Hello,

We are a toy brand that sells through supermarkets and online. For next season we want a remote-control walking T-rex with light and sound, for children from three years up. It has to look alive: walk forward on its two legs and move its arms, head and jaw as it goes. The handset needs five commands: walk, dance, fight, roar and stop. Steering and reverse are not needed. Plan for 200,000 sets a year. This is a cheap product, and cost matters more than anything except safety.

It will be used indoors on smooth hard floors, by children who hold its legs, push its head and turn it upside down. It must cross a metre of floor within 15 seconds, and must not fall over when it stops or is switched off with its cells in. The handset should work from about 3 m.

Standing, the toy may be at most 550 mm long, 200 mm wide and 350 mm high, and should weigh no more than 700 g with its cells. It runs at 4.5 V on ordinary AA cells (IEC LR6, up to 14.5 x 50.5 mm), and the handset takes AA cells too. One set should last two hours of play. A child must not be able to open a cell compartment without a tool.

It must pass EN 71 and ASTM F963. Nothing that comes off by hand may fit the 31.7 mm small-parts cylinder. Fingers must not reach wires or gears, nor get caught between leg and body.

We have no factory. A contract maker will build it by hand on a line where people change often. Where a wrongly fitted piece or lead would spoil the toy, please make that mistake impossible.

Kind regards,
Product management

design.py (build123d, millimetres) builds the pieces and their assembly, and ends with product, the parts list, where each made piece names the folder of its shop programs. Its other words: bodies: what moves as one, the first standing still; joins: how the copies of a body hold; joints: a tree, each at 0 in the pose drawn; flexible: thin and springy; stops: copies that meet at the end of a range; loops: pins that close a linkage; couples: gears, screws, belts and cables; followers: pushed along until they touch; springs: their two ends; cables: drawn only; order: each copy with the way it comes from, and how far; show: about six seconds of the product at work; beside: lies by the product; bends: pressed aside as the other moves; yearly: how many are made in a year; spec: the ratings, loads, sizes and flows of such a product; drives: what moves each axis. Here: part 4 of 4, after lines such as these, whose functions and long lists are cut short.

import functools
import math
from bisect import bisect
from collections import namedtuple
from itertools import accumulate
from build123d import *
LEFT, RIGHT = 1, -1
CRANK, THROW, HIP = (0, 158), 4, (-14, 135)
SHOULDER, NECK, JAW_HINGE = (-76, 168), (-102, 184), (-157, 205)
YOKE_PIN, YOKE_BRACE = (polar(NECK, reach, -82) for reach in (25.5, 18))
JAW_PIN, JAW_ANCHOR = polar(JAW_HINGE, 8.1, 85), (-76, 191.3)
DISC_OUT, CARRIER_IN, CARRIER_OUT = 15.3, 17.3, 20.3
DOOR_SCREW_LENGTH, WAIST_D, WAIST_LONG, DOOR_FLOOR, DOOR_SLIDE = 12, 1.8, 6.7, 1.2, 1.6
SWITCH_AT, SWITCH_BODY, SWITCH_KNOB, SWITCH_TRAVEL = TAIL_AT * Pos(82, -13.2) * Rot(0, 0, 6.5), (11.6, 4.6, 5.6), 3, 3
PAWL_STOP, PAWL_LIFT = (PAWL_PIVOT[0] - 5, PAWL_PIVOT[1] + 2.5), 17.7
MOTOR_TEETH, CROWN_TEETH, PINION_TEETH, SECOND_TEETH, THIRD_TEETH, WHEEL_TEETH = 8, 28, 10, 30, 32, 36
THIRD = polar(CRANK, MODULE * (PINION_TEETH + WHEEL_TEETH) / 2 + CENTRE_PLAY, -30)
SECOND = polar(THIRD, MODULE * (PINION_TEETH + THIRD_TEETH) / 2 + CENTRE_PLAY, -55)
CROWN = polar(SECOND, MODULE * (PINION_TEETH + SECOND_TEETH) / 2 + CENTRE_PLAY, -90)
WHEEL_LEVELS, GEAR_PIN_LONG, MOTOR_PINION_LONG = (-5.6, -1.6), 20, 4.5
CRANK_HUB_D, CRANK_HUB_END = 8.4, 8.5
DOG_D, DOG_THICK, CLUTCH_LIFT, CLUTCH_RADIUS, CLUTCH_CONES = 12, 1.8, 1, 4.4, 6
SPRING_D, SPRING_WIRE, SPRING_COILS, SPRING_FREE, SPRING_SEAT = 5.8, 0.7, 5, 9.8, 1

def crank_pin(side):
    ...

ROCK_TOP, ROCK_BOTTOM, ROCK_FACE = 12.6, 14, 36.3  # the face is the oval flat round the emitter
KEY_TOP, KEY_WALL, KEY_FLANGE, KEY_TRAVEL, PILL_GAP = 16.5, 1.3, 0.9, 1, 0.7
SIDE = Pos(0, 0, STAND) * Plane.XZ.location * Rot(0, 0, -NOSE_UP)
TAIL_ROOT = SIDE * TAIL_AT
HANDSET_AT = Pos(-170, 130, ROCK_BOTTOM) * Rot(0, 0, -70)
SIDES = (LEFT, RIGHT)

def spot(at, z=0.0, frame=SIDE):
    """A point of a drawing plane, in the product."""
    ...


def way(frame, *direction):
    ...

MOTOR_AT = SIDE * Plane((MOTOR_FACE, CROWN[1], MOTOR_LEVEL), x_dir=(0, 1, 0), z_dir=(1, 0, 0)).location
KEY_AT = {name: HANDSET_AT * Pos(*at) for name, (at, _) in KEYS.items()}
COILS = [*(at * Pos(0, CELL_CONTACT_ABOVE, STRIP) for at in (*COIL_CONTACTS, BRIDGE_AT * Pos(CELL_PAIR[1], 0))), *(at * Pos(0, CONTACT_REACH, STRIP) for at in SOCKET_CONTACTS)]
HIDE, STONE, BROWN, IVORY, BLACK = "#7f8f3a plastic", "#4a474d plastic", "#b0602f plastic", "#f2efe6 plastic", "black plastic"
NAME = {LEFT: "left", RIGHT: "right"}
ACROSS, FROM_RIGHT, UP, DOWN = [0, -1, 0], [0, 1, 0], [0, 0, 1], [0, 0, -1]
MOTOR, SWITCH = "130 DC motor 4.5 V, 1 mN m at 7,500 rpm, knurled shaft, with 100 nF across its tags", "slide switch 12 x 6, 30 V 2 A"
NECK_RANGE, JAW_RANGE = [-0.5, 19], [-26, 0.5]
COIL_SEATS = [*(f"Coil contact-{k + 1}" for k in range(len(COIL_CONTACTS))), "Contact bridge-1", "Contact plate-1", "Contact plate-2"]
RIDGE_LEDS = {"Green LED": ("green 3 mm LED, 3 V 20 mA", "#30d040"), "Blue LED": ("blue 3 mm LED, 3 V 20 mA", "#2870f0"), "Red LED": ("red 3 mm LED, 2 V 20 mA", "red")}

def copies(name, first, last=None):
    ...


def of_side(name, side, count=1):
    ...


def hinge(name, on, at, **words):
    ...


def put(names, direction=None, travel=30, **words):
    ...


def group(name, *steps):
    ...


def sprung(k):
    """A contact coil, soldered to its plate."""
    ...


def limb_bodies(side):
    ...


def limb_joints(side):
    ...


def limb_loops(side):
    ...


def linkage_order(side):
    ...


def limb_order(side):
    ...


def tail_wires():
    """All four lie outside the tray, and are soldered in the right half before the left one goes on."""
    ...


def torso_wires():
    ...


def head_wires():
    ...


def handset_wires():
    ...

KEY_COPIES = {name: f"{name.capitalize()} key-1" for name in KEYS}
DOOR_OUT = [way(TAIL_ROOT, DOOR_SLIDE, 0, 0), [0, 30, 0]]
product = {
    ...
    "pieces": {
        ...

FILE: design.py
        "Fuse": {"bought": "radial resettable fuse (PTC) 6 V, holds 1.2 A, disc 6.9 mm", "material": "epoxy", "finish": "#d8a820 plastic", "grams": 0.3},
        "Motor": {"bought": MOTOR, "material": "steel", "finish": "zinc steel", "grams": 12},
        "Motor rotor": {"bought": MOTOR, "material": "steel", "finish": "steel", "grams": 5},
        "Main switch": {"bought": SWITCH, "material": "steel", "finish": "zinc steel", "grams": 0.7},
        "Switch knob": {"bought": SWITCH, "material": "PA6", "finish": "red plastic", "grams": 0.1},
        "Speaker": {"bought": "speaker 28 mm, 8 ohm 0.5 W", "material": "steel", "finish": "zinc steel", "grams": 6},
        "Eye LED": {"bought": "green 3 mm LED, 2.1 V 20 mA", "material": "epoxy", "finish": "#b8e020 plastic", "grams": 0.1},
        "Mouth LED": {"bought": "red 3 mm LED, 2 V 20 mA", "material": "epoxy", "finish": "red plastic", "grams": 0.1},
        **{name: {"bought": kind, "material": "epoxy", "finish": f"{colour} plastic", "grams": 0.1} for name, (kind, colour) in RIDGE_LEDS.items()},
        "Handset LED": {"bought": "red 3 mm LED, 2 V 20 mA", "material": "epoxy", "finish": "red plastic", "grams": 0.1},
        "Infrared emitter": {"bought": "infrared 5 mm LED, 940 nm, 1.3 V 100 mA", "material": "epoxy", "finish": BLACK, "grams": 0.3},
        "Infrared receiver": {"bought": "infrared receiver 38 kHz, 5 mm dome, 2.7 to 5.5 V", "material": "epoxy", "finish": BLACK, "grams": 0.3},
    },
    "bodies": {
        "torso": ["Torso left-1"],
        "crank": ["Crankshaft-1", "Clutch dog-1", "Clutch spring-1", *copies("Crank", 1, 2), *copies("Crank screw", 1, 2)],
        "clutch wheel": ["Clutch wheel-1"],
        "third gear": ["Third gear-1"], "second gear": ["Second gear-1"], "crown gear": ["Crown gear-1"], "rotor": ["Motor rotor-1", "Motor pinion-1"],
        **limb_bodies(LEFT), **limb_bodies(RIGHT),
        "head": ["Head left-1", "Head right-1", "Neck yoke-1", "Yoke screw-1", "Link screw-1", "Upper teeth-1", "Mouth LED-1", "Infrared receiver-1",
                 *copies("Head screw", 1, 3), *copies("Eye lens", 1, 2), *copies("Eye LED", 1, 2)],
        "jaw": ["Jaw left-1", "Jaw right-1", "Lower teeth-1", "Tongue-1", *copies("Jaw screw", 1, 2)],
        "neck link": ["Neck link-1"], "jaw link": ["Jaw link-1"], "switch": ["Switch knob-1"],
        **{f"{name} key": [copy] for name, copy in KEY_COPIES.items()},
    },
    "joins": [
        ["Motor pinion-1", "Motor rotor-1", "press"],
        *([f"Crank-{k}", "Crankshaft-1", "press"] for k in (1, 2)),
        *([f"Roller tyre-{k}", f"Roller hub-{k}", "press"] for k in (1, 2)),
        *([f"Inner leg {NAME[side]}-1", f"Leg carrier {NAME[side]}-1", "snap"] for side in SIDES),
        *([f"Inner arm {NAME[side]}-1", *of_side("Shoulder lever", side), "snap"] for side in SIDES),
        *([f"Tail {hand}-1", f"Torso {hand}-1", "snap"] for hand in NAME.values()),
        *([*of_side(name, side), f"Head {NAME[side]}-1", "glue"] for side in SIDES for name in ("Eye lens", "Eye LED")),
        *([name, "Head left-1", "glue"] for name in ("Mouth LED-1", "Infrared receiver-1")),
        *([name, f"{shell} {hand}-1", "glue"] for name, shell in (("Upper teeth-1", "Head"), ("Lower teeth-1", "Jaw"), ("Tongue-1", "Jaw")) for hand in NAME.values()),
        *([f"Contact coil-{k + 1}", seat, "solder"] for k, seat in enumerate(COIL_SEATS)),
        *(["Fuse-1", name, "solder"] for name in ("Contact leaf-1", "Coil contact-2")),
        *([name, "Battery tray-1", "stake"] for name in (*copies("Contact leaf", 1, 3), *copies("Coil contact", 1, 3))),
        *([name, "Handset bottom-1", "stake"] for name in ("Contact leaf-4", "Coil contact-4", "Contact bridge-1")),
        ["Cell ribbon-1", "Battery tray-1", "glue"],
        *([f"{name}-1", "Lamp board-1", "solder"] for name in RIDGE_LEDS),
        ["Handset LED-1", "Handset board-1", "solder"],
        ["Infrared emitter-1", "Handset top-1", "glue"],
    ],
    "joints": [
        hinge("crank", "torso", spot(CRANK)),
        # While it is lifted, the clutch wheel also turns on the shaft
        {"name": "clutch", "type": "slide", "on": "crank", "moves": "clutch wheel", "at": spot(CRANK, WHEEL_LEVELS[0]), "axis": ACROSS, "range": [0, CLUTCH_LIFT]},
        hinge("third gear", "torso", spot(THIRD)), hinge("second gear", "torso", spot(SECOND)), hinge("crown gear", "torso", spot(CROWN)),
        hinge("rotor", "torso", spot((0, 0), 0, MOTOR_AT), axis=way(MOTOR_AT, 0, 0, 1)),
        *limb_joints(LEFT), *limb_joints(RIGHT),
        hinge("neck", "torso", spot(NECK), moves="head", range=NECK_RANGE),
        hinge("neck link", "crank", spot(crank_pin(LEFT), DISC_OUT)),
        hinge("jaw", "head", spot(JAW_HINGE), range=JAW_RANGE),
        hinge("jaw link", "torso", spot(JAW_ANCHOR)),
        {"name": "switch", "type": "slide", "on": "torso", "moves": "switch", "at": spot((0, 0), 0, SIDE * SWITCH_AT), "axis": way(SIDE * SWITCH_AT, 1, 0, 0), "range": [-SWITCH_TRAVEL, 0]},
        *({"name": f"{name} key", "type": "slide", "on": "torso", "moves": f"{name} key", "at": spot((0, 0), ROCK_TOP, at), "axis": DOWN, "range": [0, KEY_TRAVEL]} for name, at in KEY_AT.items()),
    ],
    "loops": [
        *limb_loops(LEFT), *limb_loops(RIGHT),
        {"between": ["neck link", "head"], "at": spot(YOKE_PIN, DISC_OUT), "axis": ACROSS},
        {"between": ["jaw link", "jaw"], "at": spot(JAW_PIN), "axis": ACROSS},
    ],
    "couples": [
        {"follows": "third gear", "drive": "crank", "ratio": -WHEEL_TEETH / PINION_TEETH, "between": ["Third gear-1", "Clutch wheel-1"]},
        {"follows": "second gear", "drive": "third gear", "ratio": -THIRD_TEETH / PINION_TEETH, "between": ["Second gear-1", "Third gear-1"]},
        {"follows": "crown gear", "drive": "second gear", "ratio": -SECOND_TEETH / PINION_TEETH, "between": ["Crown gear-1", "Second gear-1"]},
        {"follows": "rotor", "drive": "crown gear", "ratio": CROWN_TEETH / MOTOR_TEETH, "between": ["Motor pinion-1", "Crown gear-1"]},
    ],
    "stops": [{"joint": "clutch", "at": 0, "between": ["Clutch dog-1", "Clutch wheel-1"]}, {"joint": "clutch", "at": CLUTCH_LIFT, "between": ["Clutch wheel-1", "Third gear-1"]},
              *({"joint": f"{NAME[side]} pawl", "at": -PAWL_LIFT, "between": [*of_side("Pawl", side), f"Foot {NAME[side]}-1"]} for side in SIDES)],
    "springs": [{"copy": "Clutch spring-1", "from": ["crank", spot(CRANK, CRANK_HUB_END)], "to": ["clutch wheel", spot(CRANK, SPRING_SEAT)]}],
    "followers": [{"joint": f"{NAME[side]} pawl", "between": [*of_side("Pawl", side), *of_side("Roller hub", side)], "toward": 1} for side in SIDES],
    "bends": [["Key pad-1", copy] for copy in KEY_COPIES.values()],
    # One motor works legs, arms, neck and jaw through the crank: none of them moves alone.
    "drives": [{"joint": "crank", "by": ["Motor-1", "Motor rotor-1"], "rated": 0.07, "peak": 0.12, "speed": 372}],
    # Rails: three AA cells in the tail give 4.5 V through the 1.2 A fuse between the first two, the main switch and the plug's two contacts to J1 of the main board;
    #   two AA cells give the handset 3 V, 0.1 A, fused on its board. On each board a MOSFET blocks reversed cells.
    # Motor (0.35 A running, 0.65 A when the clutch slips): MOSFET Q1, J2. Speaker: voice chip U2, transistor Q2, J3. Ridge lamps: three outputs, J4.
    # Eye and mouth lamps: three outputs, and the infrared receiver: one input, all by J5 through the neck's axis.
    # The stop key acts through the controller; the main switch cuts all.
    "cables": [*tail_wires(), *torso_wires(), *head_wires(), *handset_wires()],
    "order": [
        group("motor", put(["Motor-1", "Motor rotor-1"]), put("Motor pinion-1", way(MOTOR_AT, 0, 0, 1))),
        group("gearbox", put("Gearbox left-1"), put("Crank-1", ACROSS), put("Crankshaft-1", FROM_RIGHT, 45), put(copies("Gear pin", 1, 3), FROM_RIGHT),
              *(put(name, FROM_RIGHT) for name in ("Crown gear-1", "@motor", "Second gear-1", "Third gear-1", "Clutch spring-1", "Clutch wheel-1", "Clutch dog-1", "Gearbox right-1")),
              put(copies("Gearbox screw", 1, 3), FROM_RIGHT), put("Crank-2", FROM_RIGHT)),
        group("left head", put("Head left-1"), put("Eye LED-1", FROM_RIGHT), put("Eye lens-1", ACROSS), put(["Mouth LED-1", "Infrared receiver-1", "Neck yoke-1"], FROM_RIGHT), put("Yoke screw-1", FROM_RIGHT)),
        group("right head", put("Head right-1"), put("Eye LED-2", ACROSS), put("Eye lens-2", FROM_RIGHT)),
        group("head", put("@left head"), put("Jaw left-1", ACROSS, 50), put("Jaw link-1", FROM_RIGHT), put("@right head", FROM_RIGHT, 50), put(copies("Head screw", 1, 3), FROM_RIGHT, 40),
              put("Jaw right-1", FROM_RIGHT, 50), put(copies("Jaw screw", 1, 2), FROM_RIGHT, 40),
              *(put(name, path=[way(SIDE, 0, lift, 0), way(SIDE, -70, 0, 0)]) for name, lift in (("Tongue-1", 2), ("Lower teeth-1", 2), ("Upper teeth-1", -2)))),
        group("works", put("@gearbox"), put("@head", way(SIDE, -1, 0, 0), 60), put("Neck link-1", ACROSS), put("Link screw-1", ACROSS),
              *linkage_order(LEFT), *linkage_order(RIGHT)),
        *(sprung(k + 1) for k in range(len(COILS))),
        group("lamps", put("Lamp board-1"), put([f"{name}-1" for name in RIDGE_LEDS], FROM_RIGHT)),
        put("Torso left-1"),
        put("@works", FROM_RIGHT, 90),
        put("Main board-1", path=[way(SIDE, 0, 0, -12), way(SIDE, -20, -70, 0)]),  # with its plugs in, it slides in under the right arm link
        *(put(names, FROM_RIGHT, 60) for names in (copies("Board screw", 1, 2), "@lamps", "Ridge-1", "Speaker-1", "@contact 6", "@contact 7", "Torso right-1")),
        put(copies("Torso screw", 1, 6), FROM_RIGHT, 50),
        *limb_order(LEFT), *limb_order(RIGHT),
        group("tray", put("Battery tray-1"), *(put(names, FROM_RIGHT) for names in (copies("Contact leaf", 1, 3), "@contact 1", "@contact 2", "@contact 3", "Cell ribbon-1")),
              put("Fuse-1", ACROSS)),
        group("tail", put("Tail right-1"), *(put(names, ACROSS, 40) for names in ("@tray", copies("Contact plate", 3, 4), ["Main switch-1", "Switch knob-1"])),
              put("Tail left-1", ACROSS, 70), put(copies("Tail screw", 1, 4), FROM_RIGHT, 40),
              # A cell goes in minus end first, at a slant, and squeezes its coil
              *(put(f"Cell-{k}", FROM_RIGHT, 40) for k in (3, 1, 2)), put("Battery door-1", path=DOOR_OUT), put("Door screw-1", FROM_RIGHT)),
        put("@tail", way(TAIL_ROOT, 1, 0, 0), 40),
        group("key board", put("Handset board-1"), put("Handset LED-1", UP)),
        group("cell bay", put("Handset bottom-1"), put("@contact 4", DOWN), put("@contact 5", DOWN), put("Contact leaf-4", DOWN)),
        group("handset", put("Handset top-1"), put(list(KEY_COPIES.values()), DOWN), put("Key pad-1", DOWN), put("@key board", DOWN), put("Infrared emitter-1", DOWN),
              put("@cell bay", DOWN), put(copies("Handset screw", 1, 4), DOWN),
              put("Cell-4", DOWN), put("Cell-5", DOWN), put("Handset door-1", path=[way(HANDSET_AT, DOOR_SLIDE, 0, 0), [0, 0, -20]]), put("Door screw-2", DOWN)),
        put("@handset", UP),
    ],
    "show": [
        {"move": {"forward key": KEY_TRAVEL}, "seconds": 0.3}, {"light": True, "seconds": 0.3}, {"move": {"forward key": 0}, "seconds": 0.3},
        {"move": {"crank": -1800, "left roller": 1800, "right roller": 1800}, "seconds": 4.8, "steady": True},
        {"move": {"stop key": KEY_TRAVEL}, "seconds": 0.3},
    ],
    "beside": ["Handset bottom-1"],
    "spec": {"grams": 600, "volts": 4.5},
}
